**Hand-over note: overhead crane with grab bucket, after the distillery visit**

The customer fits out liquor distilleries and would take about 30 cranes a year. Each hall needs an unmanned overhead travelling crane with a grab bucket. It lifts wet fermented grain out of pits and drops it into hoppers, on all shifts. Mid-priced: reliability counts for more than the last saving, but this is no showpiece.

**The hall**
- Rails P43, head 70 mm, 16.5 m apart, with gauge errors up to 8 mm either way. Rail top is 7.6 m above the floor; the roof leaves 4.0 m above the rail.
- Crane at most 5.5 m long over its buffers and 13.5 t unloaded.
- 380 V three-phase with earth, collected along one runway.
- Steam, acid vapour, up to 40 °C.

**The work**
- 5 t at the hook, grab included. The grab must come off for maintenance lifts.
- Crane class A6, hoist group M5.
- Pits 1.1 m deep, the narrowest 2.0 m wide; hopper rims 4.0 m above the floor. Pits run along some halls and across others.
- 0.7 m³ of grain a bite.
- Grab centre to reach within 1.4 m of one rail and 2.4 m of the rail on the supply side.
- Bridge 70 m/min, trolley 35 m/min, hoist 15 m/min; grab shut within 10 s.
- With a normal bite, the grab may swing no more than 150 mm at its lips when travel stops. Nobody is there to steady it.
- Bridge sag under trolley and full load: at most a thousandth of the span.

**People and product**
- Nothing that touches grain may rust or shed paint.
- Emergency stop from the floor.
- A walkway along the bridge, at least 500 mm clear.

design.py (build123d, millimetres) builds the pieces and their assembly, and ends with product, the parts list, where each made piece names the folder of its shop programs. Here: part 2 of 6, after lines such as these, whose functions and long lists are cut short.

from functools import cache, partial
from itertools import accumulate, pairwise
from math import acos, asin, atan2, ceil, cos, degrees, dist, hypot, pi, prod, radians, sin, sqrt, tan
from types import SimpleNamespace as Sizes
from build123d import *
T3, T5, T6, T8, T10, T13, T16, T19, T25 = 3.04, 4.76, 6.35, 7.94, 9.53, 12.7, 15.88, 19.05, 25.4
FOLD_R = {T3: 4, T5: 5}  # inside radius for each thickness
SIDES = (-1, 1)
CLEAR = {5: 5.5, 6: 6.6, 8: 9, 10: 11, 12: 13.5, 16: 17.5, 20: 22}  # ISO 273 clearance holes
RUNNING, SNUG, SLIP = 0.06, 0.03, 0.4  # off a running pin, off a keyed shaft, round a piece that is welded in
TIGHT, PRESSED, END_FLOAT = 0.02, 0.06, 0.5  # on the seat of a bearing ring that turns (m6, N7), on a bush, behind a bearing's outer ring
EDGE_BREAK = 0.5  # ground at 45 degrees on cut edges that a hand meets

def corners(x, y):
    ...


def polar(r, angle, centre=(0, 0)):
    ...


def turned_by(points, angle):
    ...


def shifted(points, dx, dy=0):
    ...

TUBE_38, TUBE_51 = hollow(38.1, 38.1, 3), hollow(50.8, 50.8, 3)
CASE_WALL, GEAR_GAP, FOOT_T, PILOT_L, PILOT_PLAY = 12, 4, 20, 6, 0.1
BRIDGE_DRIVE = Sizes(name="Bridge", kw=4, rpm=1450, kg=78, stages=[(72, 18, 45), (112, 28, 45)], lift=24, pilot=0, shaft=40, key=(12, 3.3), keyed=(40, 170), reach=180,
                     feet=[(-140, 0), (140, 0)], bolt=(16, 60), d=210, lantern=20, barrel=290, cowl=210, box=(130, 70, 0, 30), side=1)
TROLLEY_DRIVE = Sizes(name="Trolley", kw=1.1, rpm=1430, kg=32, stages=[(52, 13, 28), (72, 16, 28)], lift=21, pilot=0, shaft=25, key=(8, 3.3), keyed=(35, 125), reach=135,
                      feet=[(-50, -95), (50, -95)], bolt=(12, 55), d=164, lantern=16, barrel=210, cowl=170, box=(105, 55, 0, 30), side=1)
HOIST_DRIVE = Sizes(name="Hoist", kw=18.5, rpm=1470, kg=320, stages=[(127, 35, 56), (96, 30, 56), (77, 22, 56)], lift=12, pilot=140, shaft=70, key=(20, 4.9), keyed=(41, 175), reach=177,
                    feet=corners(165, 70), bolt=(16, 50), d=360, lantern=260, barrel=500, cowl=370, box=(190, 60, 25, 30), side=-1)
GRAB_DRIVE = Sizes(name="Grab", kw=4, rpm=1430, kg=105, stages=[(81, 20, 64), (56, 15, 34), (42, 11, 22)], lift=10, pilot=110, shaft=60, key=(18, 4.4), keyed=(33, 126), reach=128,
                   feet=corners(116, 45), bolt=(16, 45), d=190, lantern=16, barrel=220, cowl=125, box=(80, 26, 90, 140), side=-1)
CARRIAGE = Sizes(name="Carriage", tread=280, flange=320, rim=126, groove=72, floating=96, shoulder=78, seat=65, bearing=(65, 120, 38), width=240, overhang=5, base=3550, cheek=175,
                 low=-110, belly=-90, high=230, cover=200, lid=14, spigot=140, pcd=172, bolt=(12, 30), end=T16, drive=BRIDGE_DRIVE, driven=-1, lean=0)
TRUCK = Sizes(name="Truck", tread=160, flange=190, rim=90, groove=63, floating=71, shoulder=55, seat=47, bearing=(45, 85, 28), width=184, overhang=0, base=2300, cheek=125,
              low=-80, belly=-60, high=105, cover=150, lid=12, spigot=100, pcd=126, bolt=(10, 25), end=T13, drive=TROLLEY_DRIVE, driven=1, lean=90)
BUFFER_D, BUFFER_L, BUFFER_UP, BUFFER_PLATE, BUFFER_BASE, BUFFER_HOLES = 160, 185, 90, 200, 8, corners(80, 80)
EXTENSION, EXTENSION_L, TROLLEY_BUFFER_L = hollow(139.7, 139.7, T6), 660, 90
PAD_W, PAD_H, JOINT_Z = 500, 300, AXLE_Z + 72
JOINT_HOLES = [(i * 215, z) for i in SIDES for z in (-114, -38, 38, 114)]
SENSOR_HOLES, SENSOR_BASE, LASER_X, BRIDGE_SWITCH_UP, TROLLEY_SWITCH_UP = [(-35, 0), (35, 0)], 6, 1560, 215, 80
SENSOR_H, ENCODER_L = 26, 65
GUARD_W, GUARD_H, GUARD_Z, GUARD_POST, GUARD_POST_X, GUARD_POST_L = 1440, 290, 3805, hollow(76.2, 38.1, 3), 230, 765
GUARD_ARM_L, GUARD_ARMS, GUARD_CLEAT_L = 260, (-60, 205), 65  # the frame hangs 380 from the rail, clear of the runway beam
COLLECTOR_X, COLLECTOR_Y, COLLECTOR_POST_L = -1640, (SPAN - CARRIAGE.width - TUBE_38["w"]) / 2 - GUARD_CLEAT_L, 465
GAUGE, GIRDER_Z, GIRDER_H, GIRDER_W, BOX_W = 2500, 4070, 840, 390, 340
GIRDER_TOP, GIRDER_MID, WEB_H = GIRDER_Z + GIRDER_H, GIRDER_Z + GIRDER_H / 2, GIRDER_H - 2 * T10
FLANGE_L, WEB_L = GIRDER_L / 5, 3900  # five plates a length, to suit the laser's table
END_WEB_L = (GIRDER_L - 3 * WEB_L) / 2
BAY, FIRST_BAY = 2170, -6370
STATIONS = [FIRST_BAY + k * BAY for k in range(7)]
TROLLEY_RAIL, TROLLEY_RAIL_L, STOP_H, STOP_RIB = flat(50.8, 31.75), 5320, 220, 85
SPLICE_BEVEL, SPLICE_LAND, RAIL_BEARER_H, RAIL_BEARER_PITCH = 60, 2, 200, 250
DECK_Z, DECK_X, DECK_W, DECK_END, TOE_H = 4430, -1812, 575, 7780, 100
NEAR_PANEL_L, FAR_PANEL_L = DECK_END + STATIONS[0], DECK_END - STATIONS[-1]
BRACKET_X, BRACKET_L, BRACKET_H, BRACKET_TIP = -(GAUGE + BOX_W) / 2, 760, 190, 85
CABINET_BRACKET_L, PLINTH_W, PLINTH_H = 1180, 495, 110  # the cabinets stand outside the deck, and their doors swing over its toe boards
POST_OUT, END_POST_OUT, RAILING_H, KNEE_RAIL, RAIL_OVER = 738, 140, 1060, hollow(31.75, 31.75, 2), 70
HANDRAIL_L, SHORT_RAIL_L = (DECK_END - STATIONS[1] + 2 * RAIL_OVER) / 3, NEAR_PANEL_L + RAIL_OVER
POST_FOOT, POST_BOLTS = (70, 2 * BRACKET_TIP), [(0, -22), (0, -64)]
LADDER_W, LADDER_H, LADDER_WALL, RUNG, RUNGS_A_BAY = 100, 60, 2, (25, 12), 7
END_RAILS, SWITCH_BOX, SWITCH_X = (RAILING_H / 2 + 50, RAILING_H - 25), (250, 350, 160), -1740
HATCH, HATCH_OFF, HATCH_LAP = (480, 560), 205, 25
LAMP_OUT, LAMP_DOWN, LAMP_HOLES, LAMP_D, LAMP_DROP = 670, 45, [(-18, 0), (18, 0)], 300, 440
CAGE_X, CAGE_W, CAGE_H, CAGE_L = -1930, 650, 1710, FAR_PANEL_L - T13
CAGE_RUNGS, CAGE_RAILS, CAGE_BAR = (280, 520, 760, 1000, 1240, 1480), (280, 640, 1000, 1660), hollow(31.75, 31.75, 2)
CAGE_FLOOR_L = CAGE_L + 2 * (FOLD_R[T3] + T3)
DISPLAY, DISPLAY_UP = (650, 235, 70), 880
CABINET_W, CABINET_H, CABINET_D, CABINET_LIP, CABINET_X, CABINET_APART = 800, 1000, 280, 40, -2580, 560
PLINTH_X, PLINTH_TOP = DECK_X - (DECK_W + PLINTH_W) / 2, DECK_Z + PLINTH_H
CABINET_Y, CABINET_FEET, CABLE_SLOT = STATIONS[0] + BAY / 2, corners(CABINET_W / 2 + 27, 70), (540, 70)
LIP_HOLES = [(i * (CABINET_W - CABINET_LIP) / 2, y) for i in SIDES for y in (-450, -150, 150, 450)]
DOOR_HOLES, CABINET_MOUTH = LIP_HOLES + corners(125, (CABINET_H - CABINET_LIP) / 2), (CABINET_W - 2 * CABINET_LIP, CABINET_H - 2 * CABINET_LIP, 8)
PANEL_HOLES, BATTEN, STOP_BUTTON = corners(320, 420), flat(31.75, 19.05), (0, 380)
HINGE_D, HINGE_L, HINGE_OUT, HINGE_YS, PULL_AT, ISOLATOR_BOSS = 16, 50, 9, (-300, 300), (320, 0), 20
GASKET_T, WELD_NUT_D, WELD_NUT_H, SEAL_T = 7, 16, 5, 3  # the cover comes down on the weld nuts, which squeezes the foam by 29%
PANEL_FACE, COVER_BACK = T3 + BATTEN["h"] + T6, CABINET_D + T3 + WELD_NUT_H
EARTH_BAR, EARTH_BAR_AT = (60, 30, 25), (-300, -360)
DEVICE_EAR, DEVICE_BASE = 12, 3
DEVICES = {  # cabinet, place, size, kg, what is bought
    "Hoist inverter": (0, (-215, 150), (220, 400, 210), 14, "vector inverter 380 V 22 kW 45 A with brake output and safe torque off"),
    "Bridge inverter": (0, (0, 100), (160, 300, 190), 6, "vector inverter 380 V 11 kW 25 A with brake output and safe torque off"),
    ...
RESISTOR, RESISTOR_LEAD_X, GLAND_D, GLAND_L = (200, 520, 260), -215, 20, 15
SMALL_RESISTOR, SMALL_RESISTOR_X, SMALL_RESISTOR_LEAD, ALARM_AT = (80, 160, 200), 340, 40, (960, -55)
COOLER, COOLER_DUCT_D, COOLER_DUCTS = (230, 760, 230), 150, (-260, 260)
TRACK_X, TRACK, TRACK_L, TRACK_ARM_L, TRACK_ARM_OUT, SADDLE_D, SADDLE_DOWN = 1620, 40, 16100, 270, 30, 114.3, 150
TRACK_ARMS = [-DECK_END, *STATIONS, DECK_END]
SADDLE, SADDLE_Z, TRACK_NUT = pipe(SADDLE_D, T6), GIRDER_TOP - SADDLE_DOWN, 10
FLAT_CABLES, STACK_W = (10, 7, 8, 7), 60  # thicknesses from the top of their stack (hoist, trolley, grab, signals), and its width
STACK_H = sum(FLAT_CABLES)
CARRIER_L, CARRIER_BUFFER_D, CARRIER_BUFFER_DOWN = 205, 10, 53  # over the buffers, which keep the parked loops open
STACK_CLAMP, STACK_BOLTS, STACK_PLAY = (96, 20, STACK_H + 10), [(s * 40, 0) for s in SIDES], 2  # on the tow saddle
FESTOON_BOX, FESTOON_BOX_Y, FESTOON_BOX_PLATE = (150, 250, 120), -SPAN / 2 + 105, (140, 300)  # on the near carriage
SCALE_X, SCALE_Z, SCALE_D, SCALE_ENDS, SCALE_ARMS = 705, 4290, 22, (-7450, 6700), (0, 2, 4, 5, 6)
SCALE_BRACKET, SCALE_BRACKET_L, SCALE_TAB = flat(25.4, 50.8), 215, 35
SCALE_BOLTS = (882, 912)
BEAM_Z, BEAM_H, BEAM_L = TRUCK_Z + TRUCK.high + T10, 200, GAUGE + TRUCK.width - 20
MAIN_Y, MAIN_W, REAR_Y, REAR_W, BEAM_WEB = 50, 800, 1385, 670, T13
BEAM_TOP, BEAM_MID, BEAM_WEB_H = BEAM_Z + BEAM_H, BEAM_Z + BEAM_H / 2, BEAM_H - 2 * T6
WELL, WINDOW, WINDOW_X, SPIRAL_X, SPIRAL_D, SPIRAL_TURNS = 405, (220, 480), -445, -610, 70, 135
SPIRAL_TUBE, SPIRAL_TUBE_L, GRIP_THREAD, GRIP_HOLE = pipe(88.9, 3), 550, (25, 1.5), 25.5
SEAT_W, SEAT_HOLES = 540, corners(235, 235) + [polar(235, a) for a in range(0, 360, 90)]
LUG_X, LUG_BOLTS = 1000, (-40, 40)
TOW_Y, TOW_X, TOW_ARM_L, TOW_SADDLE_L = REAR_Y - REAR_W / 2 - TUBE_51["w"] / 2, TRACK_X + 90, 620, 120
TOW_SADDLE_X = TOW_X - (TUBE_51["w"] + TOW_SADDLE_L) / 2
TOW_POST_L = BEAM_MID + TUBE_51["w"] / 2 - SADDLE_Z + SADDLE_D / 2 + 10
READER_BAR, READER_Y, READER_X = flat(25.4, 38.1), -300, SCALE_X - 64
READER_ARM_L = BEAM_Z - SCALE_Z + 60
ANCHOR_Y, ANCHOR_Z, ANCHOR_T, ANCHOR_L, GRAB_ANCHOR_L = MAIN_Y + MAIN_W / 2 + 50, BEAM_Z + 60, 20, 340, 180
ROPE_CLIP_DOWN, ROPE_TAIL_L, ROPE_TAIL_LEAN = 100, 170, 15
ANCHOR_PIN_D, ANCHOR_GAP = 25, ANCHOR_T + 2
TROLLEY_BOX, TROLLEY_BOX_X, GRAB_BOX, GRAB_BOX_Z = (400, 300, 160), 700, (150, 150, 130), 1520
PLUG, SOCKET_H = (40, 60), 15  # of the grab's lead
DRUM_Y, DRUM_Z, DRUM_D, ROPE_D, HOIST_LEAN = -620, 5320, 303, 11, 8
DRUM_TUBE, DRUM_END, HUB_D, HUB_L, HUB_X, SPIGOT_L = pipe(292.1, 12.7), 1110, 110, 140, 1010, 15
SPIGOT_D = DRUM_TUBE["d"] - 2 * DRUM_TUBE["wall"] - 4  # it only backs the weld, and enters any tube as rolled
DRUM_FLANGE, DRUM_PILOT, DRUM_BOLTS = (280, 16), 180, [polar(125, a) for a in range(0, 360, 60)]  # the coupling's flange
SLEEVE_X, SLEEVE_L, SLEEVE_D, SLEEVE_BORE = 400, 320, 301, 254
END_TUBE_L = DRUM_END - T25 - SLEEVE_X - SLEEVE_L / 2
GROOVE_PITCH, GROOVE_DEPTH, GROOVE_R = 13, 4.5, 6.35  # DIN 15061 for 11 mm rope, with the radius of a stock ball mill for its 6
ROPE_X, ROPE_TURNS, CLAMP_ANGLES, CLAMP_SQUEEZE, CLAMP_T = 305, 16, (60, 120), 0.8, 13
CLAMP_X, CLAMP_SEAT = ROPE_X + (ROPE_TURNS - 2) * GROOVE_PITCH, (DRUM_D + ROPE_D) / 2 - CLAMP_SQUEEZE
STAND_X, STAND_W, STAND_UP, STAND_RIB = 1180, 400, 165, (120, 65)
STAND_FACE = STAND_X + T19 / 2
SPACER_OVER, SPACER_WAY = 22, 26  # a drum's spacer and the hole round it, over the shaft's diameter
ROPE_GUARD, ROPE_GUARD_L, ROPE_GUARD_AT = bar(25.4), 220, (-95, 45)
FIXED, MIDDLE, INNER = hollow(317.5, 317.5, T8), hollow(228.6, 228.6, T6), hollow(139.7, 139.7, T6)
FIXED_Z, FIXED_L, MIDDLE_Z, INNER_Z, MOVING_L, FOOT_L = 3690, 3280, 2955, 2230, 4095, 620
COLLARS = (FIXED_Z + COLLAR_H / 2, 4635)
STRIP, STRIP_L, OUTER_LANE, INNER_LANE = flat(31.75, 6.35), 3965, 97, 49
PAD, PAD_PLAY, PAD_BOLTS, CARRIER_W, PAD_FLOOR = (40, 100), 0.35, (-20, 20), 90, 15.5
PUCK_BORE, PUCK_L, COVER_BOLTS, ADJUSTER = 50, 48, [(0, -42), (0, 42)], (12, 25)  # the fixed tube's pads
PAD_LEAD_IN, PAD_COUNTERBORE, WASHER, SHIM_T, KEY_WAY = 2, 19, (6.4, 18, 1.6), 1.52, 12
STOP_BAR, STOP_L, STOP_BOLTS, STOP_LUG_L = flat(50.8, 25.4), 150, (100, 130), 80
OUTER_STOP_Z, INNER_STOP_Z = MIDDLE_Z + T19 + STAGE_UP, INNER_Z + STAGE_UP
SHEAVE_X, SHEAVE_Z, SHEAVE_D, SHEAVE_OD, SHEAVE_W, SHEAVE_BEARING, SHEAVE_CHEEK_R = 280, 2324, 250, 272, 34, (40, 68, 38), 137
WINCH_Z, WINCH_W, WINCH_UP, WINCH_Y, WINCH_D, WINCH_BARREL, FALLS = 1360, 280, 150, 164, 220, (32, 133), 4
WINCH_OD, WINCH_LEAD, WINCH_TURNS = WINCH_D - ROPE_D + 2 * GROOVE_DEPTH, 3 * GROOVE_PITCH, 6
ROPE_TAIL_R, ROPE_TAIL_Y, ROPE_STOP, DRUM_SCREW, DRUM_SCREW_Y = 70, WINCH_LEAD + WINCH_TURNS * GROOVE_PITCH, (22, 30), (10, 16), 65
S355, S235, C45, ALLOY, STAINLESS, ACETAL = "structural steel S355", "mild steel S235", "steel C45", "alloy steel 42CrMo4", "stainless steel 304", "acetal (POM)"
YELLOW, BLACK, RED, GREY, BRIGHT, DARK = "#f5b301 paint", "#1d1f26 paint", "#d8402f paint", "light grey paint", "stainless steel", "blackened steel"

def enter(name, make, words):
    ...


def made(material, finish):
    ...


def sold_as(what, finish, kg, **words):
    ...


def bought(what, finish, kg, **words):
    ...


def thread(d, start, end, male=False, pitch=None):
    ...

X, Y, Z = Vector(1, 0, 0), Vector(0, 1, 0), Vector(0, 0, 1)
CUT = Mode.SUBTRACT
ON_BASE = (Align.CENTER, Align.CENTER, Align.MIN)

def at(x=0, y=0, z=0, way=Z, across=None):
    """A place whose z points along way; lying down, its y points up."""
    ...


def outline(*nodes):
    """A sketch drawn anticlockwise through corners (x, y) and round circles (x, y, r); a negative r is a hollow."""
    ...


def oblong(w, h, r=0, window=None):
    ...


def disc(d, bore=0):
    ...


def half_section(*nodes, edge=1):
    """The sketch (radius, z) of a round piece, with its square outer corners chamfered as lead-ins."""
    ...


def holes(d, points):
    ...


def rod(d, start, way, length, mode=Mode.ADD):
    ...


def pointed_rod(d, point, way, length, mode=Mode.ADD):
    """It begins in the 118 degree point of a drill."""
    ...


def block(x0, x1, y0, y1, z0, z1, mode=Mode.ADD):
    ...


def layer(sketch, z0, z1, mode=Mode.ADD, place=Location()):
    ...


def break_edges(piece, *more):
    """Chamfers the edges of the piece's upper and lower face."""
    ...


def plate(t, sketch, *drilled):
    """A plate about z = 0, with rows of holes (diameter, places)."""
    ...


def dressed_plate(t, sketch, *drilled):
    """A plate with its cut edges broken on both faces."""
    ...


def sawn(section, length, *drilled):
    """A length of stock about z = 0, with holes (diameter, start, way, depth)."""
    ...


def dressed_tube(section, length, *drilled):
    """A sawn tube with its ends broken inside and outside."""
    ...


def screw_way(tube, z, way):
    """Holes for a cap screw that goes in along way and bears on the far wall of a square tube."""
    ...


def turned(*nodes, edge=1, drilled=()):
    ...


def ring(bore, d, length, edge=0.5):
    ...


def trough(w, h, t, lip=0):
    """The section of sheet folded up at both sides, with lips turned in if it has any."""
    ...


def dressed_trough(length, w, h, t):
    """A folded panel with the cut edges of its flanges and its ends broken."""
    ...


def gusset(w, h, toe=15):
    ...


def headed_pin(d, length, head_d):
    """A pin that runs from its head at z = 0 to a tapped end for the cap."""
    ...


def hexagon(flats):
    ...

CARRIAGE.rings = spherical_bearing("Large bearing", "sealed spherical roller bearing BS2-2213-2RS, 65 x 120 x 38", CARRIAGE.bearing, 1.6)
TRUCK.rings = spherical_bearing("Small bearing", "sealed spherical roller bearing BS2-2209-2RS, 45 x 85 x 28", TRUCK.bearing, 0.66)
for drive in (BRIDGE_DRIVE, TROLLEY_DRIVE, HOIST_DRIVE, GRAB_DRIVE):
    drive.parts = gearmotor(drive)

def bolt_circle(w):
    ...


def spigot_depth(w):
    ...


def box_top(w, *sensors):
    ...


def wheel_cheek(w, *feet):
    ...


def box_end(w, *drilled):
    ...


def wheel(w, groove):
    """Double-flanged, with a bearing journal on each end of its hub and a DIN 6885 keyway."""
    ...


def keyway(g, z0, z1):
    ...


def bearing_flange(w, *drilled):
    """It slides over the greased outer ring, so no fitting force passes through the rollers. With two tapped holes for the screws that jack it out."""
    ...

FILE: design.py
@made(S355, YELLOW)
def make_carriage_plain_end():
    return box_end(CARRIAGE, (20, [(0, BUFFER_UP)]), (6, shifted(SENSOR_HOLES, 0, BRIDGE_SWITCH_UP)))  # the large hole vents the extension


@made(S355, YELLOW)
def make_buffer_extension():
    return sawn(EXTENSION, EXTENSION_L)


@made(S355, YELLOW)
def make_buffer_plate():
    return plate(T13, oblong(BUFFER_PLATE, BUFFER_PLATE, 10), (12, BUFFER_HOLES))


@made(S355, YELLOW)
def make_joint_pad():
    return plate(T25, oblong(PAD_W, PAD_H, 10), (20, JOINT_HOLES))


@made(ALLOY, "steel")
def make_bridge_wheel():
    return wheel(CARRIAGE, CARRIAGE.groove)


@made(ALLOY, "steel")
def make_floating_bridge_wheel():
    return wheel(CARRIAGE, CARRIAGE.floating)


@made(C45, DARK)
def make_large_bearing_flange():
    return bearing_flange(CARRIAGE, (6, SENSOR_HOLES))


@made(S355, BLACK)
def make_truck_top():
    return box_top(TRUCK)


@made(S355, BLACK)
def make_truck_web():
    return dressed_plate(T8, oblong(TRUCK.base - 2 * TRUCK.cheek, TRUCK.high - TRUCK.belly))


@made(S355, BLACK)
def make_truck_bottom():
    return plate(T10, oblong(TRUCK.base - 2 * TRUCK.cheek, TRUCK.width - 2 * T8))


@made(S355, BLACK)
def make_truck_bulkhead():
    return diaphragm(TRUCK.width - 2 * T8, TRUCK.high - TRUCK.belly - T10, 15)


@made(S355, BLACK)
def make_truck_cheek():
    return wheel_cheek(TRUCK)


@made(S355, BLACK)
def make_truck_drive_cheek():
    return wheel_cheek(TRUCK, (TROLLEY_DRIVE.bolt[0], turned_by(TROLLEY_DRIVE.feet, TRUCK.lean)))


@made(S355, BLACK)
def make_truck_end():
    return box_end(TRUCK, (12, [(0, 0)]), (6, shifted(SENSOR_HOLES, 0, TROLLEY_SWITCH_UP)))


@made(ALLOY, "steel")
def make_trolley_wheel():
    return wheel(TRUCK, TRUCK.groove)


@made(ALLOY, "steel")
def make_floating_trolley_wheel():
    return wheel(TRUCK, TRUCK.floating)


@made(C45, DARK)
def make_small_bearing_flange():
    return bearing_flange(TRUCK)


@bought("cellular polyurethane buffer 160 x 185 on a base plate", "#d9394a plastic", 4.6)
def make_bridge_buffer():
    with BuildPart() as piece:
        rod(BUFFER_D, (0, 0, 0), Z, BUFFER_L)
        fillet(piece.edges().sort_by(Axis.Z)[-1], 15)
        layer(oblong(BUFFER_PLATE, BUFFER_PLATE, 10), 0, BUFFER_BASE)
        holes(CLEAR[12], BUFFER_HOLES)
    return piece.part


@bought("cellular polyurethane buffer 100 x 90 with M12 stud", "black plastic", 0.6, threads=[thread(12, (0, 0, 0), (0, 0, -16), True)])
def make_trolley_buffer():
    with BuildPart() as piece:
        rod(100, (0, 0, 0), Z, TROLLEY_BUFFER_L)
        fillet(piece.edges().sort_by(Axis.Z)[-1], 10)
        rod(12, (0, 0, 0), -Z, 16)
    return piece.part


ENCODER = "absolute multi-turn encoder 24 V with two limit outputs and expanding clamp coupling"


@bought(ENCODER, "aluminium", 0.5)
def make_encoder_case():
    with BuildPart() as piece:
        rod(90, (0, 0, 0), Z, SENSOR_BASE)
        rod(50, (0, 0, 0), Z, ENCODER_L)
        rod(10.1, (0, 0, 0), Z, 40, CUT)
        holes(CLEAR[6], SENSOR_HOLES)
    return piece.part


@bought(ENCODER, "steel", 0.2)
def make_encoder_shaft():
    hub = CARRIAGE.bearing[2] - spigot_depth(CARRIAGE) - CARRIAGE.lid
    return turned((0, hub - 20), (BRIDGE_DRIVE.shaft / 2, hub - 20), (BRIDGE_DRIVE.shaft / 2, hub), (5, hub), (5, 39.9), (0, 39.9))


def sensor(width, height):
    with BuildPart() as piece:
        layer(oblong(90, width, 5), 0, SENSOR_BASE)
        layer(oblong(48, width, 3), SENSOR_BASE, height)
        holes(CLEAR[6], SENSOR_HOLES)
    return piece.part


@bought("two-channel photoelectric limit switch 24 V, IP67", "black plastic", 0.15)
def make_limit_switch():
    return sensor(30, SENSOR_H)


@bought("anti-collision distance laser 24 V, 30 m", "#2a5db0 plastic", 0.4)
def make_distance_laser():
    """Its lens looks along the rail."""
    with BuildPart() as piece:
        add(sensor(50, 2 * SENSOR_H))
        rod(24, (0, 0, 1.5 * SENSOR_H), X, 26)
    return piece.part


@bought("reading head 24 V for a coded position rod", "black plastic", 0.2)
def make_reading_head():
    return sensor(36, SENSOR_H)


@made(S235, YELLOW)
def make_guard_post():
    return sawn(GUARD_POST, GUARD_POST_L)


@made(S235, YELLOW)
def make_guard_arm():
    return sawn(GUARD_POST, GUARD_ARM_L)


@made(S235, YELLOW)
def make_guard_cleat():
    return sawn(GUARD_POST, GUARD_CLEAT_L)


@made(S235, YELLOW)
def make_guard_rail():
    return sawn(TUBE_38, GUARD_W)


@made(S235, YELLOW)
def make_guard_stile():
    return sawn(TUBE_38, GUARD_H - TUBE_38["w"])


@made(S235, YELLOW)
def make_collector_post():
    return sawn(TUBE_38, COLLECTOR_POST_L)


# ================================================================ girders
def diaphragm(w, h, snipe, *drilled):
    """A plate across a box, with its corners cut away for the long seams."""
    x, y = w / 2, h / 2
    return plate(T6, outline((snipe - x, -y), (x - snipe, -y), (x, snipe - y), (x, y - snipe), (x - snipe, y), (snipe - x, y), (-x, y - snipe), (-x, snipe - y)), *drilled)


@made(S355, YELLOW)
def make_girder_flange():
    """Bevelled for V butt welds. Five are welded into a strip on the floor, gouged and welded from the back, ground flush and tested before the box is built."""
    half, run = FLANGE_L / 2, (T10 - SPLICE_LAND) / tan(radians(SPLICE_BEVEL))
    end = [(half, -T10 / 2), (half, SPLICE_LAND - T10 / 2), (half - run, T10 / 2)]
    with BuildPart() as piece:
        layer(outline(*end, *[(-x, z) for x, z in end[::-1]]), -GIRDER_W / 2, GIRDER_W / 2, place=at(way=-Y))
        chamfer(piece.edges().filter_by(Axis.X), EDGE_BREAK)
    return piece.part


@made(S355, YELLOW)
def make_girder_web():
    return plate(T6, oblong(WEB_L, WEB_H))


@made(S355, YELLOW)
def make_girder_end_web():
    return plate(T6, oblong(END_WEB_L, WEB_H))


@made(S355, YELLOW)
def make_girder_diaphragm():
    return diaphragm(BOX_W - 2 * T6, WEB_H, 30, (170, [(0, -200), (0, 120)]))


@made(S355, YELLOW)
def make_rail_bearer():
    """A short diaphragm that takes the wheel load from under the rail to the webs."""
    return diaphragm(BOX_W - 2 * T6, RAIL_BEARER_H, 12)


@made(S355, YELLOW)
def make_girder_end_plate():
    with BuildPart() as piece:
        layer(oblong(GIRDER_W, GIRDER_H), -T19 / 2, T19 / 2)
        layer(oblong(PAD_W, PAD_H, 10), -T19 / 2, T19 / 2, place=Pos(0, JOINT_Z - GIRDER_MID))
        break_edges(piece)
        holes(CLEAR[20], shifted(JOINT_HOLES, 0, JOINT_Z - GIRDER_MID))
    return piece.part


@made(S355, "steel")
def make_trolley_rail():
    return sawn(TROLLEY_RAIL, TROLLEY_RAIL_L)


@made(S355, YELLOW)
def make_trolley_stop():
    return plate(T16, oblong(150, STOP_H))


@made(S355, YELLOW)
def make_trolley_stop_rib():
    return plate(T16, gusset(STOP_RIB, STOP_H - 10))


# ================================================================ walkway
def bracket(length, *drilled):
    side = outline((0, 0), (0, -BRACKET_H), (length / 2, -BRACKET_H), (length, -BRACKET_TIP), (length, 0))
    return dressed_plate(T13, side, (10, shifted(LAMP_HOLES, LAMP_OUT, -LAMP_DOWN)), (16, shifted(POST_BOLTS, POST_OUT)), *drilled)


@made(S235, YELLOW)
def make_walkway_bracket():
    return bracket(BRACKET_L)


@made(S235, YELLOW)
def make_cabinet_bracket():
    return bracket(CABINET_BRACKET_L, (6, shifted(SENSOR_HOLES, *ALARM_AT)))


@made(S235, YELLOW)
def make_deck_panel():
    """The decks' paint is strewn with grit, and they drain at their stitch-welded ends."""
    return dressed_trough(BAY, DECK_W, TOE_H, T5)


@made(S235, YELLOW)
def make_end_deck_panel():
    return dressed_trough(NEAR_PANEL_L, DECK_W, TOE_H, T5)


@made(S235, YELLOW)
def make_hatch_deck_panel():
    with BuildPart() as piece:
        add(dressed_trough(FAR_PANEL_L, DECK_W, TOE_H, T5))
        layer(oblong(*HATCH, 30), 0, T5, CUT, at(0, 0, HATCH_OFF, Y))
    return piece.part


@made(S235, YELLOW)
def make_hatch_lid():
    return dressed_plate(T5, oblong(HATCH[0] + 2 * HATCH_LAP, HATCH[1] + 2 * HATCH_LAP, 30, (120, 35, 15)))


@made(S235, YELLOW)
def make_hatch_spigot():
    return plate(T10, oblong(HATCH[0] - 4, HATCH[1] - 4, 30, (HATCH[0] - 44, HATCH[1] - 44, 10)))


@made(S235, YELLOW)
def make_cabinet_deck_panel():
    """The cabinets' plinth: it stands on its flanges beside the deck."""
    x = CABINET_X + CABINET_D / 2 - PLINTH_X
    with BuildPart() as piece:
        add(dressed_trough(BAY, PLINTH_W, PLINTH_H, T5))
        for s in SIDES:
            layer(oblong(*CABLE_SLOT, 20), 0, T5, CUT, at(x, 0, s * CABINET_APART, Y, Z))
            for along, across in CABINET_FEET:
                rod(CLEAR[10], (x + across, 0, s * CABINET_APART + along), Y, T5, CUT)
    return piece.part


@made(S235, YELLOW)
def make_plinth_rib():
    return diaphragm(PLINTH_W - 2 * T5, PLINTH_H - T5, 12)


@made(S235, YELLOW)
def make_railing_post():
    return sawn(TUBE_51, RAILING_H)


@made(S355, YELLOW)
def make_post_foot():
    return plate(T13, oblong(*POST_FOOT, 6), (CLEAR[16], POST_BOLTS))


@made(S235, YELLOW)
def make_end_post():
    return sawn(TUBE_51, RAILING_H + BRACKET_TIP)


@made(S235, YELLOW)
def make_end_rail():
    return sawn(TUBE_38, POST_OUT - END_POST_OUT - TUBE_51["w"])


@made(S235, YELLOW)
def make_handrail():
    return sawn(TUBE_38, HANDRAIL_L)


@made(S235, YELLOW)
def make_knee_rail():
    return sawn(KNEE_RAIL, HANDRAIL_L)


@made(S235, YELLOW)
def make_short_handrail():
    return sawn(TUBE_38, SHORT_RAIL_L)


@made(S235, YELLOW)
def make_short_knee_rail():
    return sawn(KNEE_RAIL, SHORT_RAIL_L)


@bought("weld-on steel cable ladder 100 x 60 with couplers and ties", YELLOW, 36, material=S235)
def make_cable_ladder():
    """A rung lies on each bracket. Rungs are left out where the cables come up from the cabinets."""
    half, end, pitch = LADDER_W / 2, DECK_END + T13, BAY / RUNGS_A_BAY
    rungs = [FIRST_BAY + (k + 0.5) * pitch for k in range(-RUNGS_A_BAY, len(STATIONS) * RUNGS_A_BAY)]
    rungs = [y for y in rungs if abs(y) < DECK_END - pitch and abs(abs(y - CABINET_Y) - CABINET_APART) > pitch]
    with BuildPart() as piece:
        with BuildSketch():
            for places, width in ((rungs, RUNG[0]), (TRACK_ARMS, T13)):
                with Locations(*[(0, y) for y in places]):
                    Rectangle(LADDER_W, width)
        extrude(amount=RUNG[1])
        for s in SIDES:
            block(s * half, s * (half - LADDER_WALL), -end, end, 0, LADDER_H)
    return piece.part


FLOODLIGHT = "LED floodlight 380 V 150 W, IP65, with yoke"


@bought(FLOODLIGHT, BLACK, 5)
def make_floodlight():
    r, top = LAMP_D / 2, 215
    with BuildPart() as piece:
        revolve(half_section((0, 12), (r - 18, 12), (r - 18, 6), (r - 23, 6), (r - 23, 0), (r, 0), (r, 30), (r - 35, 75), (r - 35, top), (0, top), edge=3), Axis.Z)
        with Locations((0, 0, 80)), PolarLocations(r - 32, 18):
            Box(16, 6, top - 85, align=ON_BASE)
        block(-65, 65, -45, 45, top, top + 55)
        block(-32, 32, -6, 0, top, LAMP_DROP + 20)
        for x, _ in LAMP_HOLES:
            rod(CLEAR[10], (x, 0, LAMP_DROP), -Y, 6, CUT)
    return piece.part


@bought(FLOODLIGHT, "#e8dcc8 plastic", 0.8)
def make_floodlight_lens():
    return turned((0, 6), (LAMP_D / 2 - 18, 6), (LAMP_D / 2 - 18, 12), (0, 12), edge=0)


# ================================================================ service cage
@made(S235, YELLOW)
def make_cage_post():
    return sawn(TUBE_51, CAGE_H)


@made(S235, YELLOW)
def make_cage_front_post():
    return sawn(TUBE_51, CAGE_H, *screw_way(TUBE_51, DISPLAY_UP - CAGE_H / 2, -Y))


@made(S235, YELLOW)
def make_cage_header():
    return sawn(TUBE_51, CAGE_W - 2 * TUBE_51["w"])


@made(S235, YELLOW)
def make_cage_rung():
    return sawn(CAGE_BAR, CAGE_W - 2 * TUBE_51["w"])


@made(S235, YELLOW)
def make_cage_side_rail():
    return sawn(CAGE_BAR, CAGE_L - 2 * TUBE_51["w"])


@made(S235, YELLOW)
def make_cage_floor():
    return dressed_trough(CAGE_W, CAGE_FLOOR_L, TOE_H, T3)


DISPLAY_BOLTS = [s * (CAGE_W - TUBE_51["w"]) / 2 for s in SIDES]


@bought("LED load display 24 V, 650 x 235", "#2a0c10 plastic", 6, threads=[thread(8, (x, 0, 0), (x, 0, 16)) for x in DISPLAY_BOLTS])
def make_load_display():
    w, h, d = DISPLAY
    with BuildPart() as piece:
        layer(oblong(w, h, 6), 0, d)
        layer(oblong(w - 36, h - 36, 3), d - 5, d, CUT)
        for x in DISPLAY_BOLTS:
            rod(8, (x, 0, 0), Z, 16, CUT)
    return piece.part


# ================================================================ cabinets
def ears(size):
    return [(0, s * (size[1] / 2 + DEVICE_EAR)) for s in SIDES]


def make_device(size):
    """A bought electrical unit with a fixing ear at each end."""
    w, h, d = size
    with BuildPart() as piece:
        layer(oblong(w, h, 4), 0, d)
        layer(oblong(w - 16, h - 16, 3), d - 2, d, CUT)
        layer(oblong(30, h + 4 * DEVICE_EAR, 4), 0, DEVICE_BASE)
        holes(CLEAR[6], ears(size))
    return piece.part


def make_breaker(size):
    with BuildPart() as piece:
        add(make_device(size))
        layer(oblong(8, 8), 0, COVER_BACK - PANEL_FACE - ISOLATOR_BOSS / 2)
    return piece.part


for device, (_, _, size, kg, what) in DEVICES.items():
    enter(device, partial(make_breaker if device == "Main breaker" else make_device, size), sold_as(what, "dark grey plastic", kg))


def mounting_panel(cabinet):
    tapped = [p for where, place, size, _, _ in DEVICES.values() if where == cabinet for p in shifted(ears(size), *place)]
    return plate(T6, oblong(CABINET_W - 100, CABINET_H - 100, 8), (CLEAR[8], PANEL_HOLES), (6, tapped + shifted(ears(EARTH_BAR), *EARTH_BAR_AT)))


@made(S235, GREY)
def make_cabinet_shell():
    with BuildPart() as piece:
        layer(trough(CABINET_W, CABINET_D, T3, CABINET_LIP), -CABINET_H / 2, CABINET_H / 2)
        for x, z in LIP_HOLES:
            rod(CLEAR[6], (x, CABINET_D, z), -Y, T3, CUT)
        for duct, (_, ear) in zip(COOLER_DUCTS, ears(COOLER)):
            rod(COOLER_DUCT_D, (CABINET_W / 2, CABINET_D / 2, duct), -X, T3, CUT)
            rod(CLEAR[6], (CABINET_W / 2, CABINET_D / 2, ear), -X, T3, CUT)
    return piece.part


@made(S235, GREY)
def make_cabinet_frame():
    """An unbroken face for the gasket."""
    return dressed_plate(T3, oblong(CABINET_W - 14, CABINET_H + 2 * T3, 2, CABINET_MOUTH), (CLEAR[6], DOOR_HOLES))


@bought("round weld nut M6, 16 x 5", "steel", 0.007, material=S235, threads=[thread(6, (0, 0, 0), (0, 0, WELD_NUT_H))])
def make_weld_nut():
    return ring(6, WELD_NUT_D, WELD_NUT_H, edge=0)


@bought("weld-on earth stud M6 with nut and tag", "steel", 0.008, material=S235)
def make_earth_stud():
    with BuildPart() as piece:
        rod(12, (0, 0, 0), Z, 3)
        layer(hexagon(10), 3, 8)
        rod(6, (0, 0, 0), Z, 14)
    return piece.part


@bought("earth terminal bar, 8 ways, 35 mm2", "brass", 0.2)
def make_earth_bar():
    return make_device(EARTH_BAR)


@made(S235, GREY)
def make_cabinet_base():
    return plate(T3, oblong(CABINET_W + 100, CABINET_D, FOLD_R[T3] + T3, (*CABLE_SLOT, 20)), (CLEAR[10], CABINET_FEET))


def cabinet_roof(*drilled):
    return dressed_plate(T3, oblong(CABINET_W, CABINET_D, FOLD_R[T3] + T3), (CLEAR[6], turned_by(ears(RESISTOR), 90)), (GLAND_D, [(RESISTOR_LEAD_X, 0)]), *drilled)


@made(S235, GREY)
def make_cabinet_roof():
    return cabinet_roof()


@made(S235, GREY)
def make_drive_cabinet_roof():
    return cabinet_roof((CLEAR[6], corners(SMALL_RESISTOR_X, ears(SMALL_RESISTOR)[1][1])), (GLAND_D, [(s * SMALL_RESISTOR_X, -SMALL_RESISTOR_LEAD) for s in SIDES]))


@made(S235, GREY)
def make_cabinet_batten():
    return sawn(BATTEN, CABINET_W - 110, *[(8, (0, BATTEN["h"] / 2, s * PANEL_HOLES[-1][0]), -Y, BATTEN["h"]) for s in SIDES])


@made(S235, "zinc steel")
def make_drive_panel():
    return mounting_panel(0)


@made(S235, "zinc steel")
def make_control_panel():
    return mounting_panel(1)


@made("foam", "black rubber")
def make_cabinet_gasket():
    """Closed-cell EPDM."""
    return plate(GASKET_T, oblong(CABINET_W - 16, CABINET_H - 8, 4, CABINET_MOUTH), (WELD_NUT_D + 1, DOOR_HOLES))


def cable_seal(cabinet):
    """It shuts the slot in the base, with a hole for each cable."""
    return plate(SEAL_T, oblong(CABLE_SLOT[0] + 50, CABLE_SLOT[1] + 40, 10), *cable_entries(cabinet))


@made("rubber EPDM", "black rubber")
def make_drive_cable_seal():
    return cable_seal(0)


@made("rubber EPDM", "black rubber")
def make_control_cable_seal():
    return cable_seal(1)


def cabinet_cover(*controls):
    return dressed_plate(T3, oblong(CABINET_W, CABINET_H, 6), (CLEAR[6], DOOR_HOLES), (22.5, controls))


@made(S235, GREY)
def make_cabinet_cover():
    return cabinet_cover(STOP_BUTTON)


@made(S235, GREY)
def make_isolator_cover():
    return cabinet_cover(STOP_BUTTON, DEVICES["Main breaker"][1])


@bought("weld-on hinge pin 16 x 50 with flag", GREY, 0.15, material=S235)
def make_cover_hinge_pin():
    with BuildPart() as piece:
        rod(HINGE_D, (0, 0, 0), -Y, HINGE_L)
        rod(HINGE_D / 2, (0, 0, 0), Y, HINGE_L / 2)
        block(HINGE_OUT - 5, HINGE_OUT, -HINGE_L, 0, -55, -5)
    return piece.part


@bought("weld-on hinge knuckle 16 x 50 with flag", GREY, 0.13, material=S235)
def make_cover_hinge_knuckle():
    with BuildPart() as piece:
        rod(HINGE_D, (0, 0, 0), Y, HINGE_L)
        block(0, 45, 0, HINGE_L, 0, 5)
        rod(HINGE_D / 2 + 0.2, (0, 0, 0), Y, HINGE_L / 2 + 2, CUT)
    return piece.part


@bought("weld-on bow handle 120", GREY, 0.15, material=S235)
def make_cover_pull():
    with BuildPart() as piece:
        layer(oblong(130, 90, 20, (110, 70, 10)), -6, 6, place=at(way=X))
        split(bisect_by=Plane.XY)
    return piece.part


@bought("padlockable rotary isolator handle with door interlock and panel clip", "red plastic", 0.3)
def make_isolator_handle():
    with BuildPart() as piece:
        layer(oblong(66, 66, 8), 0, 12)
        layer(oblong(18, 90, 6), 12, 40)
        rod(22.4, (0, 0, 0), -Z, T3 + ISOLATOR_BOSS)
        layer(oblong(10, 10), -T3 - ISOLATOR_BOSS, -T3, CUT)
    return piece.part


@bought("emergency stop button 22 mm, two NC contacts, with panel clip", "red plastic", 0.1)
def make_stop_button():
    return turned((0, -45), (11, -45), (11, -T3), (11.25, -T3), (11.25, 0), (15, 0), (15, 18), (20, 18), (20, 32), (0, 32))


def resistor(size, lead):
    with BuildPart() as piece:
        add(make_device(size))
        rod(GLAND_D - SLIP, (0, lead, 0), -Z, GLAND_L)
    return piece.part


@bought("braking resistor 6.5 kW (16 kW at 40% duty) in a vented housing with thermal switch and M20 cable gland", "zinc steel", 14)
def make_braking_resistor():
    return resistor(RESISTOR, RESISTOR_LEAD_X)


@bought("braking resistor 600 W (4 kW at 15% duty) in a vented housing with thermal switch and M20 cable gland", "zinc steel", 2)
def make_small_braking_resistor():
    return resistor(SMALL_RESISTOR, -SMALL_RESISTOR_LEAD)


@bought("lockable fuse switch 380 V, gG 80 A, in an IP65 box with glands", GREY, 7)
def make_collector_switch():
    with BuildPart() as piece:
        add(make_device(SWITCH_BOX))
        layer(oblong(18, 90, 6), 0, SWITCH_BOX[2] + 30)
    return piece.part

@made(S235, YELLOW)
def make_switch_plate():
    return dressed_plate(T6, oblong(SWITCH_BOX[0], END_RAILS[1] - END_RAILS[0] + TUBE_38["h"], 8), (6, ears(SWITCH_BOX)))


@bought("two-channel safety radio stop receiver 24 V, PL e, IP65, sold with a hand-held and four wall-mounted stop transmitters", "#e8a000 plastic", 0.6)
def make_stop_receiver():
    with BuildPart() as piece:
        add(sensor(80, 2 * SENSOR_H))
        rod(10, (0, 0, 1.5 * SENSOR_H), -Y, 170)
    return piece.part


@bought("horn with flashing beacon 24 V 8 W, IP65", "#f07818 plastic", 0.5)
def make_warning_beacon():
    with BuildPart() as piece:
        add(sensor(60, 2 * SENSOR_H))
        rod(46, (0, 0, 0), Z, 120)
        fillet(piece.edges().sort_by(Axis.Z)[-1], 15)
    return piece.part


@bought("cabinet air conditioner 380 V, 800 W of cooling, with gasket and two fans", GREY, 28)
def make_cabinet_cooler():
    with BuildPart() as piece:
        add(make_device(COOLER))
        with Locations(*[(0, y, COOLER[2]) for y in COOLER_DUCTS]), GridLocations(0, 22, 1, 8):
            Box(COOLER_DUCT_D, 12, 24, mode=CUT)
    return piece.part


@bought("terminal blocks 380 V 63 A and fieldbus inputs in an IP65 box 400 x 300 x 160 with glands", BLACK, 9)
def make_trolley_terminal_box():
    return make_device(TROLLEY_BOX)


@bought("terminal blocks 380 V 16 A in an IP65 box 150 x 150 x 130 with glands and a keyed socket", "light grey plastic", 1.3)
def make_grab_terminal_box():
    with BuildPart() as piece:
        add(make_device(GRAB_BOX))
        layer(disc(PLUG[0] + 8, PLUG[0]), 0, SOCKET_H, place=at(GRAB_BOX[0] / 2, 0, GRAB_BOX[2] / 2, X))
    return piece.part


@bought("keyed hybrid plug 380 V 16 A, IP67, with locking clip and cable gland", "black plastic", 0.2)
def make_grab_plug():
    d, length = PLUG
    return turned((0, 0), (d / 2, 0), (d / 2, length - 20), (d / 2 - 6, length - 20), (d / 2 - 6, length), (0, length))


@bought("cable gland M25 with strain-relief clamp for 16 mm cable", "nickel", 0.09, threads=[thread(GRIP_THREAD[0], (0, 0, 0), (0, 0, -14), True, GRIP_THREAD[1])])
def make_cable_gland():
    with BuildPart() as piece:
        layer(hexagon(30), 0, 8)
        rod(28, (0, 0, 0), Z, 30)
        rod(GRIP_THREAD[0], (0, 0, 0), -Z, 14)
        Hole(8.1)
    return piece.part


@bought("gland lock nut M25", "nickel", 0.012, threads=[thread(GRIP_THREAD[0], (0, 0, 0), (0, 0, 4), pitch=GRIP_THREAD[1])])
def make_gland_nut():
    with BuildPart() as piece:
        layer(hexagon(30), 0, 4)
        Hole(GRIP_THREAD[0] / 2)
    return piece.part


# ================================================================ festoon and position scale
@made(S235, YELLOW)
def make_track_arm():
    return sawn(TUBE_38, TRACK_ARM_L, *screw_way(TUBE_38, TRACK_ARM_L / 2 - TRACK_ARM_OUT, -Y))


@bought("festoon C-track 40 x 40 with couplers and hanger nuts", "zinc steel", 42, threads=[thread(8, (0, y, 0), (0, y, -TRACK_NUT)) for y in TRACK_ARMS])
def make_festoon_track():
    with BuildPart() as piece:
        block(-TRACK / 2, TRACK / 2, -TRACK_L / 2, TRACK_L / 2, -TRACK, 0)
        block(3 - TRACK / 2, TRACK / 2 - 3, -TRACK_L / 2, TRACK_L / 2, 3 - TRACK, -TRACK_NUT, CUT)
        block(-4, 4, -TRACK_L / 2, TRACK_L / 2, -TRACK, -TRACK_NUT, CUT)
        holes(8, [(0, y) for y in TRACK_ARMS])
    return piece.part


def cable_saddle():
    """A rubber pad under the yoke clamps the stack of flat cables on the saddle; it is drawn as squeezed."""
    block(-3.5, 3.5, -45, 45, -55, -15)
    block(-48, 48, -20, 20, -56, -50)
    block(-STACK_W / 2, STACK_W / 2, -20, 20, SADDLE_D / 2 + STACK_H - SADDLE_DOWN, -56)
    rod(CARRIER_BUFFER_D, (0, -CARRIER_L / 2, -CARRIER_BUFFER_DOWN), Y, CARRIER_L)
    for s in SIDES:
        block(s * 44, s * 48, -20, 20, -SADDLE_DOWN, -50)
    rod(SADDLE_D, (-48, 0, -SADDLE_DOWN), X, 96)
    rod(SADDLE_D - 8, (-48, 0, -SADDLE_DOWN), X, 96, CUT)
    block(-48, 48, -SADDLE_D, SADDLE_D, -SADDLE_DOWN - SADDLE_D, -SADDLE_DOWN - 10, CUT)


@bought("festoon flat-cable carrier with clamp for C-track 40 x 40", "zinc steel", 1)
def make_festoon_carrier():
    with BuildPart() as piece:
        cable_saddle()
        for s in SIDES:
            rod(26, (-16.5, s * 35, 16 - TRACK), X, 33)
    return piece.part


@bought("festoon flat-cable end clip for C-track 40 x 40", "zinc steel", 0.9)
def make_festoon_end_clip():
    with BuildPart() as piece:
        cable_saddle()
        block(3 - TRACK / 2, TRACK / 2 - 3, -45, 45, 3 - TRACK, -TRACK_NUT)
    return piece.part


@made(S235, YELLOW)
def make_festoon_box_plate():
    return dressed_plate(T13, oblong(*FESTOON_BOX_PLATE, 8), (6, ears(FESTOON_BOX)))


@bought("terminal blocks 380 V 63 A in an IP65 box 250 x 150 x 120 with glands for round and flat cables", "light grey plastic", 2.5)
def make_festoon_terminal_box():
    return make_device(FESTOON_BOX)


@made(S235, YELLOW)
def make_scale_bracket():
    middle = (GAUGE - BOX_W - SCALE_BRACKET_L) / 2
    return sawn(SCALE_BRACKET, SCALE_BRACKET_L, *[(8, (-SCALE_BRACKET["w"] / 2, 0, x - middle), X, SCALE_BRACKET["w"]) for x in SCALE_BOLTS])


@made(S235, BLACK)
def make_scale_arm():
    side = outline((0, 0, 20), (SCALE_BOLTS[-1] - SCALE_X, 0, 20))
    return plate(T6, side, (CLEAR[8], [(x - SCALE_X, 0) for x in (SCALE_X, *SCALE_BOLTS)]))


SCALE_CLIPS = [STATIONS[k] - SCALE_BRACKET["w"] / 2 for k in SCALE_ARMS]


@bought("magnetically coded position rod 22 mm with hangers", DARK, 14, threads=[thread(8, (0, y, SCALE_TAB), (0, y + 16, SCALE_TAB)) for y in SCALE_CLIPS])
def make_position_rod():
    with BuildPart() as piece:
        rod(SCALE_D, (0, SCALE_ENDS[0], 0), Y, SCALE_ENDS[1] - SCALE_ENDS[0])
        for y in SCALE_CLIPS:
            layer(outline((0, 0, 16), (0, SCALE_TAB, 14)), 0, 16, place=at(0, y, 0, Y))
            rod(8, (0, y, SCALE_TAB), Y, 16, CUT)
    return piece.part


# ================================================================ trolley frame
@made(S355, BLACK)
def make_main_beam_plate():
    with BuildPart() as piece:
        with BuildSketch():
            with Locations((0, MAIN_Y)):
                Rectangle(BEAM_L, MAIN_W)
            RectangleRounded(WELL, WELL, 10, mode=CUT)
            with Locations((WINDOW_X, MAIN_Y)):
                RectangleRounded(*WINDOW, 10, mode=CUT)
        extrude(amount=T6 / 2, both=True)
        break_edges(piece)
        holes(SPIRAL_TUBE["d"] + SLIP, [(SPIRAL_X, 0)])
        holes(6, shifted(SENSOR_HOLES, SHEAVE_X))
    return piece.part


@made(S355, BLACK)
def make_rear_beam_top():
    return dressed_plate(T6, oblong(BEAM_L, REAR_W), (6, shifted(ears(TROLLEY_BOX), TROLLEY_BOX_X)))


@made(S355, BLACK)
def make_rear_beam_bottom():
    return dressed_plate(T6, oblong(BEAM_L, REAR_W))


@made(S355, BLACK)
def make_beam_web():
    return plate(BEAM_WEB, oblong(BEAM_L, BEAM_WEB_H))


@made(S355, BLACK)
def make_beam_outer_web():
    return plate(BEAM_WEB, oblong(BEAM_L, BEAM_WEB_H), (12, [(s * LUG_X, y) for s in SIDES for y in LUG_BOLTS]))


@made(S355, BLACK)
def make_main_beam_rib():
    return plate(T6, oblong(MAIN_W - 2 * BEAM_WEB, BEAM_WEB_H))


@made(S355, BLACK)
def make_rear_beam_rib():
    return diaphragm(REAR_W - 2 * BEAM_WEB, BEAM_WEB_H, 12)


@made(S355, BLACK)
def make_window_liner():
    return plate(T6, oblong(WINDOW[0], BEAM_WEB_H))


@made(S235, BLACK)
def make_spiral_tube():
    return sawn(SPIRAL_TUBE, SPIRAL_TUBE_L)


@made(S235, BLACK)
def make_spiral_tube_cap():
    return plate(T6, disc(SPIRAL_TUBE["d"] + 8, GRIP_HOLE))


@made(S355, BLACK)
def make_column_seat():
    return dressed_plate(T25, oblong(SEAT_W, SEAT_W, 12, (WELL, WELL, 10)), (20, SEAT_HOLES))


@made(S355, BLACK)
def make_hold_down_lug():
    """It hooks under the girder's top flange."""
    under, tip = GIRDER_TOP - T10 - 5 - BEAM_MID, (GAUGE - BOX_W) / 2 - 9 - LUG_X
    side = outline((-35, 70), (-35, under - 25), (-10, under - 50), (tip, under - 50), (tip, under), (43, under + 8, -8), (35, 70))
    return plate(T16, side, (CLEAR[12], [(0, y) for y in LUG_BOLTS]))


@made(S235, BLACK)
def make_tow_arm():
    return sawn(TUBE_51, TOW_ARM_L)


@made(S235, BLACK)
def make_tow_post():
    return sawn(TUBE_51, TOW_POST_L)


@made(S235, BLACK)
def make_tow_saddle():
    return sawn(SADDLE, TOW_SADDLE_L, *[(6, (0, 0, TRACK_X + x - TOW_SADDLE_X), Y, SADDLE_D) for x, _ in STACK_BOLTS])


@bought("festoon flat-cable towing clamp with pad, window 64 x 32", "zinc steel", 0.35)
def make_tow_cable_clamp():
    """It passes the pull of the festoon into the tow saddle, and pushes the carriers back by their buffers; its pad is drawn as squeezed."""
    w, length, h = STACK_CLAMP
    with BuildPart() as piece:
        layer(oblong(w, length), 0, SADDLE_D / 2 + h)
        layer(oblong(STACK_W + 2 * STACK_PLAY, length), 0, SADDLE_D / 2 + STACK_H, CUT)
        rod(SADDLE_D, (-w / 2, 0, 0), X, w, CUT)
        rod(CARRIER_BUFFER_D, (0, 0, SADDLE_DOWN - CARRIER_BUFFER_DOWN), -Y, CARRIER_L / 2)
        holes(CLEAR[6], STACK_BOLTS)
    return piece.part


@made(S235, BLACK)
def make_reader_arm():
    return sawn(READER_BAR, READER_ARM_L, *[(6, (READER_BAR["w"] / 2, 0, z + SCALE_Z - BEAM_Z + READER_ARM_L / 2), -X, READER_BAR["w"]) for z, _ in SENSOR_HOLES])


@made(S355, BLACK)
def make_anchor_lug():
    out = ANCHOR_Y - MAIN_Y - MAIN_W / 2
    return plate(T13, outline((-out, -50), (0, 0, 35), (-out, 90)), (ANCHOR_PIN_D + SLIP, [(0, 0)]))


@made(STAINLESS, BRIGHT)
def make_anchor_pin():
    return headed_pin(ANCHOR_PIN_D, ANCHOR_GAP + 2 * T13, 40)


def dead_end(length):
    """Strap, tension cell and wedge socket, hanging down -y from its eye."""
    with BuildPart() as piece:
        layer(outline((0, 0, 28), (0, 60 - length, 16)), -ANCHOR_T / 2, ANCHOR_T / 2)
        rod(48, (0, 90 - length, 0), Y, 50)
        layer(outline((-12, -length), (12, -length), (6, 55 - length, 28)), -15, 15)
        Hole((ANCHOR_PIN_D + SLIP) / 2)
    return piece.part


@bought("tension load cell 2 t with strap, wedge socket and clip for 11 mm rope", "zinc steel", 3.6)
def make_hoist_dead_end():
    """With the rope's end, whose tail the clip holds below the socket."""
    clip = -ANCHOR_L - ROPE_CLIP_DOWN
    with BuildPart() as piece:
        add(dead_end(ANCHOR_L))
        for z in (0, 1 - ROPE_D):
            rod(ROPE_D, (0, clip, z), Y, ROPE_CLIP_DOWN + 5)
        layer(oblong(44, 28, 8), -20, 12, place=Pos(0, clip + 14))
        rod(ROPE_D, (0, clip + 10, 1 - ROPE_D), -Y.rotate(Axis.X, ROPE_TAIL_LEAN), ROPE_TAIL_L)
    return piece.part


@bought("stainless tension load cell 3 t with eye and wedge socket for 11 mm rope", DARK, 1.8)
def make_grab_dead_end():
    return dead_end(GRAB_ANCHOR_L)


# ================================================================ hoist
def drum_stand(*drilled):
    half, foot = STAND_W / 2, BEAM_Z - DRUM_Z
    return dressed_plate(T19, outline((-half, foot), (half, foot), (half - 50, STAND_UP - 50, 50), (50 - half, STAND_UP - 50, 50)), *drilled)


@made(S355, BLACK)
def make_gearbox_stand():
    return drum_stand((HOIST_DRIVE.pilot, [(0, 0)]), (HOIST_DRIVE.bolt[0], turned_by(HOIST_DRIVE.feet, HOIST_LEAN)))


@made(S355, BLACK)
def make_bearing_stand():
    return drum_stand((CARRIAGE.spigot, [(0, 0)]), (CARRIAGE.bolt[0], bolt_circle(CARRIAGE)))


@made(S355, BLACK)
def make_stand_rib():
    return plate(T13, gusset(*STAND_RIB))


@made(S355, RED)
def make_drum_centre_tube():
    return sawn(DRUM_TUBE, 2 * SLEEVE_X - SLEEVE_L)


@made(S355, RED)
def make_drum_end_tube():
    return sawn(DRUM_TUBE, END_TUBE_L)


def sleeve_blank():
    bore, spigot, r, half, end = SLEEVE_BORE / 2, SPIGOT_D / 2, SLEEVE_D / 2, SLEEVE_L / 2, SLEEVE_L / 2 + SPIGOT_L
    return turned((bore, -end), (spigot, -end), (spigot, -half), (r, -half), (r, half), (spigot, half), (spigot, end), (bore, end), edge=0)


def grooved(blank, d, low, high, hand=1):
    """A barrel with the round rope groove, which passes +x at each whole pitch."""
    centre = d / 2 - GROOVE_DEPTH + GROOVE_R
    with BuildLine() as path:
        Helix(GROOVE_PITCH, GROOVE_PITCH, centre, lefthand=hand < 0)
    with BuildPart() as turn:
        with BuildSketch(Plane.XZ):
            with BuildLine():
                ThreePointArc((centre, -GROOVE_R), (centre - GROOVE_R, 0), (centre, GROOVE_R))
                Line((centre, GROOVE_R), (centre, -GROOVE_R))
            make_face()
        sweep(path=path.line, is_frenet=True)
    with BuildPart() as piece:
        add(blank.rotate(Axis.Z, 200))
        turns = range(round(low / GROOVE_PITCH) - 1, round(high / GROOVE_PITCH) + 1)
        for every_other in (turns[::2], turns[1::2]):
            add([turn.part.moved(Pos(0, 0, k * GROOVE_PITCH)) for k in every_other], mode=CUT, clean=False)
    return piece.part


def drum_sleeve(hand):
    """The grooved length of the drum, short enough for the lathe and spigoted into the plain tubes."""
    barrel = grooved(sleeve_blank(), SLEEVE_D, -SLEEVE_L / 2, SLEEVE_L / 2, hand)
    with BuildPart() as piece:
        add(barrel, clean=False)
        for angle in CLAMP_ANGLES:
            rod(12, (0, 0, hand * (CLAMP_X - SLEEVE_X)), Vector(polar(1, angle)), SLEEVE_D, CUT)
    return piece.part


@made(S355, RED)
def make_left_drum_sleeve():
    return drum_sleeve(-1)


@made(S355, RED)
def make_right_drum_sleeve():
    return drum_sleeve(1)


@made(S355, RED)
def make_drum_end_plate():
    """Both are bored in line and tapped once the drum is welded."""
    return plate(T25, disc(DRUM_TUBE["d"], DRUM_PILOT), (12, DRUM_BOLTS))


COUPLING = "barrel drum coupling, 70 bore, 7 kN m and 18 kN radial, for 1.5 degrees of misalignment"


@bought(COUPLING, DARK, 7)
def make_drum_drive_hub():
    """The drum rests on it as on a ball joint, so gearbox and far bearing need not line up."""
    with BuildPart() as piece:
        add(ring(HOIST_DRIVE.shaft, HUB_D, HUB_L, 1))
        layer(disc(HUB_D + 30, HUB_D), DRUM_END - HUB_X - 20, DRUM_END - HUB_X + 10)
        keyway(HOIST_DRIVE, 0, HUB_L)
    return piece.part


@bought(COUPLING, RED, 9)
def make_drum_coupling_flange():
    bore, pilot, (d, t) = HUB_D / 2 + 3, (DRUM_PILOT - PILOT_PLAY) / 2, DRUM_FLANGE
    return turned((bore, -40), (pilot, -40), (pilot, 0), (d / 2, 0), (d / 2, t), (pilot, t), (pilot, 30), (bore, 30), (bore, 10), (HUB_D / 2 + 15, 10), (HUB_D / 2 + 15, -20), (bore, -20),
                  drilled=[(CLEAR[12], DRUM_BOLTS)])


@made(S355, RED)
def make_drum_journal():
    seat, r, socket = STAND_FACE - spigot_depth(CARRIAGE) - DRUM_END, (CARRIAGE.bearing[0] + TIGHT) / 2, BRIDGE_DRIVE.shaft / 2
    end, neck, pilot, (d, t) = seat + CARRIAGE.bearing[2], CARRIAGE.shoulder / 2, (DRUM_PILOT - PILOT_PLAY) / 2, DRUM_FLANGE
    return turned((socket, -12), (pilot, -12), (pilot, 0), (d / 2, 0), (d / 2, t), (neck, t), (neck, seat), (r, seat), (r, end), (socket, end), drilled=[(CLEAR[12], DRUM_BOLTS)])


def drum_spacer(g, hub_gap):
    """Faced to length at assembly, it stands between a drum's hub and the collar of the gearmotor's shaft."""
    length = hub_gap + g.lift - GEAR_GAP - RUNNING
    with BuildPart() as piece:
        add(ring(g.shaft + SLIP, g.shaft + SPACER_OVER, length))
        keyway(g, 0, length)
    return piece.part


@made(C45, DARK)
def make_hoist_drum_spacer():
    return drum_spacer(HOIST_DRIVE, STAND_FACE - HUB_X - HUB_L)


@made(C45, DARK)
def make_closing_drum_spacer():
    return drum_spacer(GRAB_DRIVE, WINCH_Y - WINCH_BARREL[1])


def wound_rope(barrel, pitch_d, turns):
    """The turns that lie on a drum, drawn as rings."""
    crest, valley = (pitch_d + ROPE_D) / 2, (pitch_d + ROPE_D) / 2 - 4
    with BuildPart() as piece:
        with BuildSketch(Plane.XZ):
            with BuildLine():
                for k in range(turns):
                    ThreePointArc((valley, (k - 0.5) * GROOVE_PITCH), (crest, k * GROOVE_PITCH), (valley, (k + 0.5) * GROOVE_PITCH))
                low, high = -GROOVE_PITCH / 2, (turns - 0.5) * GROOVE_PITCH
                Polyline((valley, high), (barrel / 2 + 0.05, high), (barrel / 2 + 0.05, low), (valley, low))
            make_face()
        revolve(axis=Axis.Z)
    return piece.part


@bought("galvanised wire rope 11 mm, 8 x 19, 21 m", "#3c3e3a paint", 11)
def make_hoist_rope():
    """Its last turn skips a groove for the clamps' bolts, and the clamps flatten the turn on each side."""
    skipped = CLAMP_X - ROPE_X
    with BuildPart() as piece:
        add(wound_rope(SLEEVE_D, DRUM_D, ROPE_TURNS))
        for angle in CLAMP_ANGLES:
            clamp = at(0, 0, skipped, Vector(polar(1, angle)))
            layer(oblong(SLEEVE_D / 2, GROOVE_PITCH + 0.2), 0, DRUM_D, CUT, clamp)
            layer(oblong(SLEEVE_D / 2, 3 * GROOVE_PITCH), CLAMP_SEAT, DRUM_D, CUT, clamp)
    return piece.part


@bought("stainless wire rope 11 mm, 7 x 19, 69 kN, 7.6 m, with a swaged stop", BRIGHT, 2.2)
def make_closing_rope():
    """The part that lies on the drum. Its tail passes through the drum's rim, and the stop bears in a counterbore."""
    with BuildPart() as piece:
        add(wound_rope(WINCH_OD, WINCH_D, WINCH_TURNS).moved(Pos(0, 0, WINCH_LEAD + GROOVE_PITCH)))
        rod(ROPE_D, (ROPE_D, ROPE_TAIL_R, ROPE_TAIL_Y), -X, sqrt((WINCH_D / 2) ** 2 - ROPE_TAIL_R ** 2) + ROPE_D)
        pointed_rod(ROPE_STOP[0], (0, ROPE_TAIL_R, ROPE_TAIL_Y), X, ROPE_STOP[1])
    return piece.part


@bought("two-groove rope clamp plate GB/T 5975 for 11 mm rope", DARK, 0.2)
def make_rope_clamp():
    """It bears on two turns of rope and stands 3.7 mm clear of the drum; z = 0 is the floor of its grooves."""
    with BuildPart() as piece:
        layer(oblong(40, 40), -2, CLAMP_T)
        for s in SIDES:
            layer(outline((-6.3, -2), (6.3, -2), (4, 0), (-4, 0)), -20, 20, CUT, at(0, s * GROOVE_PITCH, 0, X))
        Hole(CLEAR[12] / 2)
    return piece.part


@made(S235, BLACK)
def make_rope_guard_lug():
    return plate(T10, outline((0, 0), (70, 0), (40, 50), (*ROPE_GUARD_AT, 24)), (ROPE_GUARD["d"] + SLIP, [ROPE_GUARD_AT]))


@made(S235, BLACK)
def make_rope_guard_bar():
    return sawn(ROPE_GUARD, ROPE_GUARD_L)


# ================================================================ telescopic column
FACES = [Vector(polar(1, angle)) for angle in range(0, 360, 90)]


def on_face(face, out, lane, z):
    return tuple(face * out + Z.cross(face) * lane + Z * z)


def wall_holes(tube, d, faces, lanes, levels):
    return [(d, on_face(face, tube["w"] / 2, lane, z), -face, tube["wall"] + 1) for face in faces for lane in lanes for z in levels]


def inside(tube):
    return tube["w"] / 2 - tube["wall"]


def pad_thickness(outer, sliding):
    return inside(outer) - sliding["w"] / 2 - STRIP["h"] - SHIM_T - PAD_PLAY


@made(S355, YELLOW)
def make_fixed_tube():
    middle = FIXED_Z + FIXED_L / 2
    return dressed_tube(FIXED, FIXED_L, *wall_holes(FIXED, PUCK_BORE, FACES, (-OUTER_LANE, OUTER_LANE), [z - middle for z in COLLARS]),
                        *wall_holes(FIXED, CLEAR[12], (X, -X), (0,), [OUTER_STOP_Z + dz - middle for dz in STOP_BOLTS]))
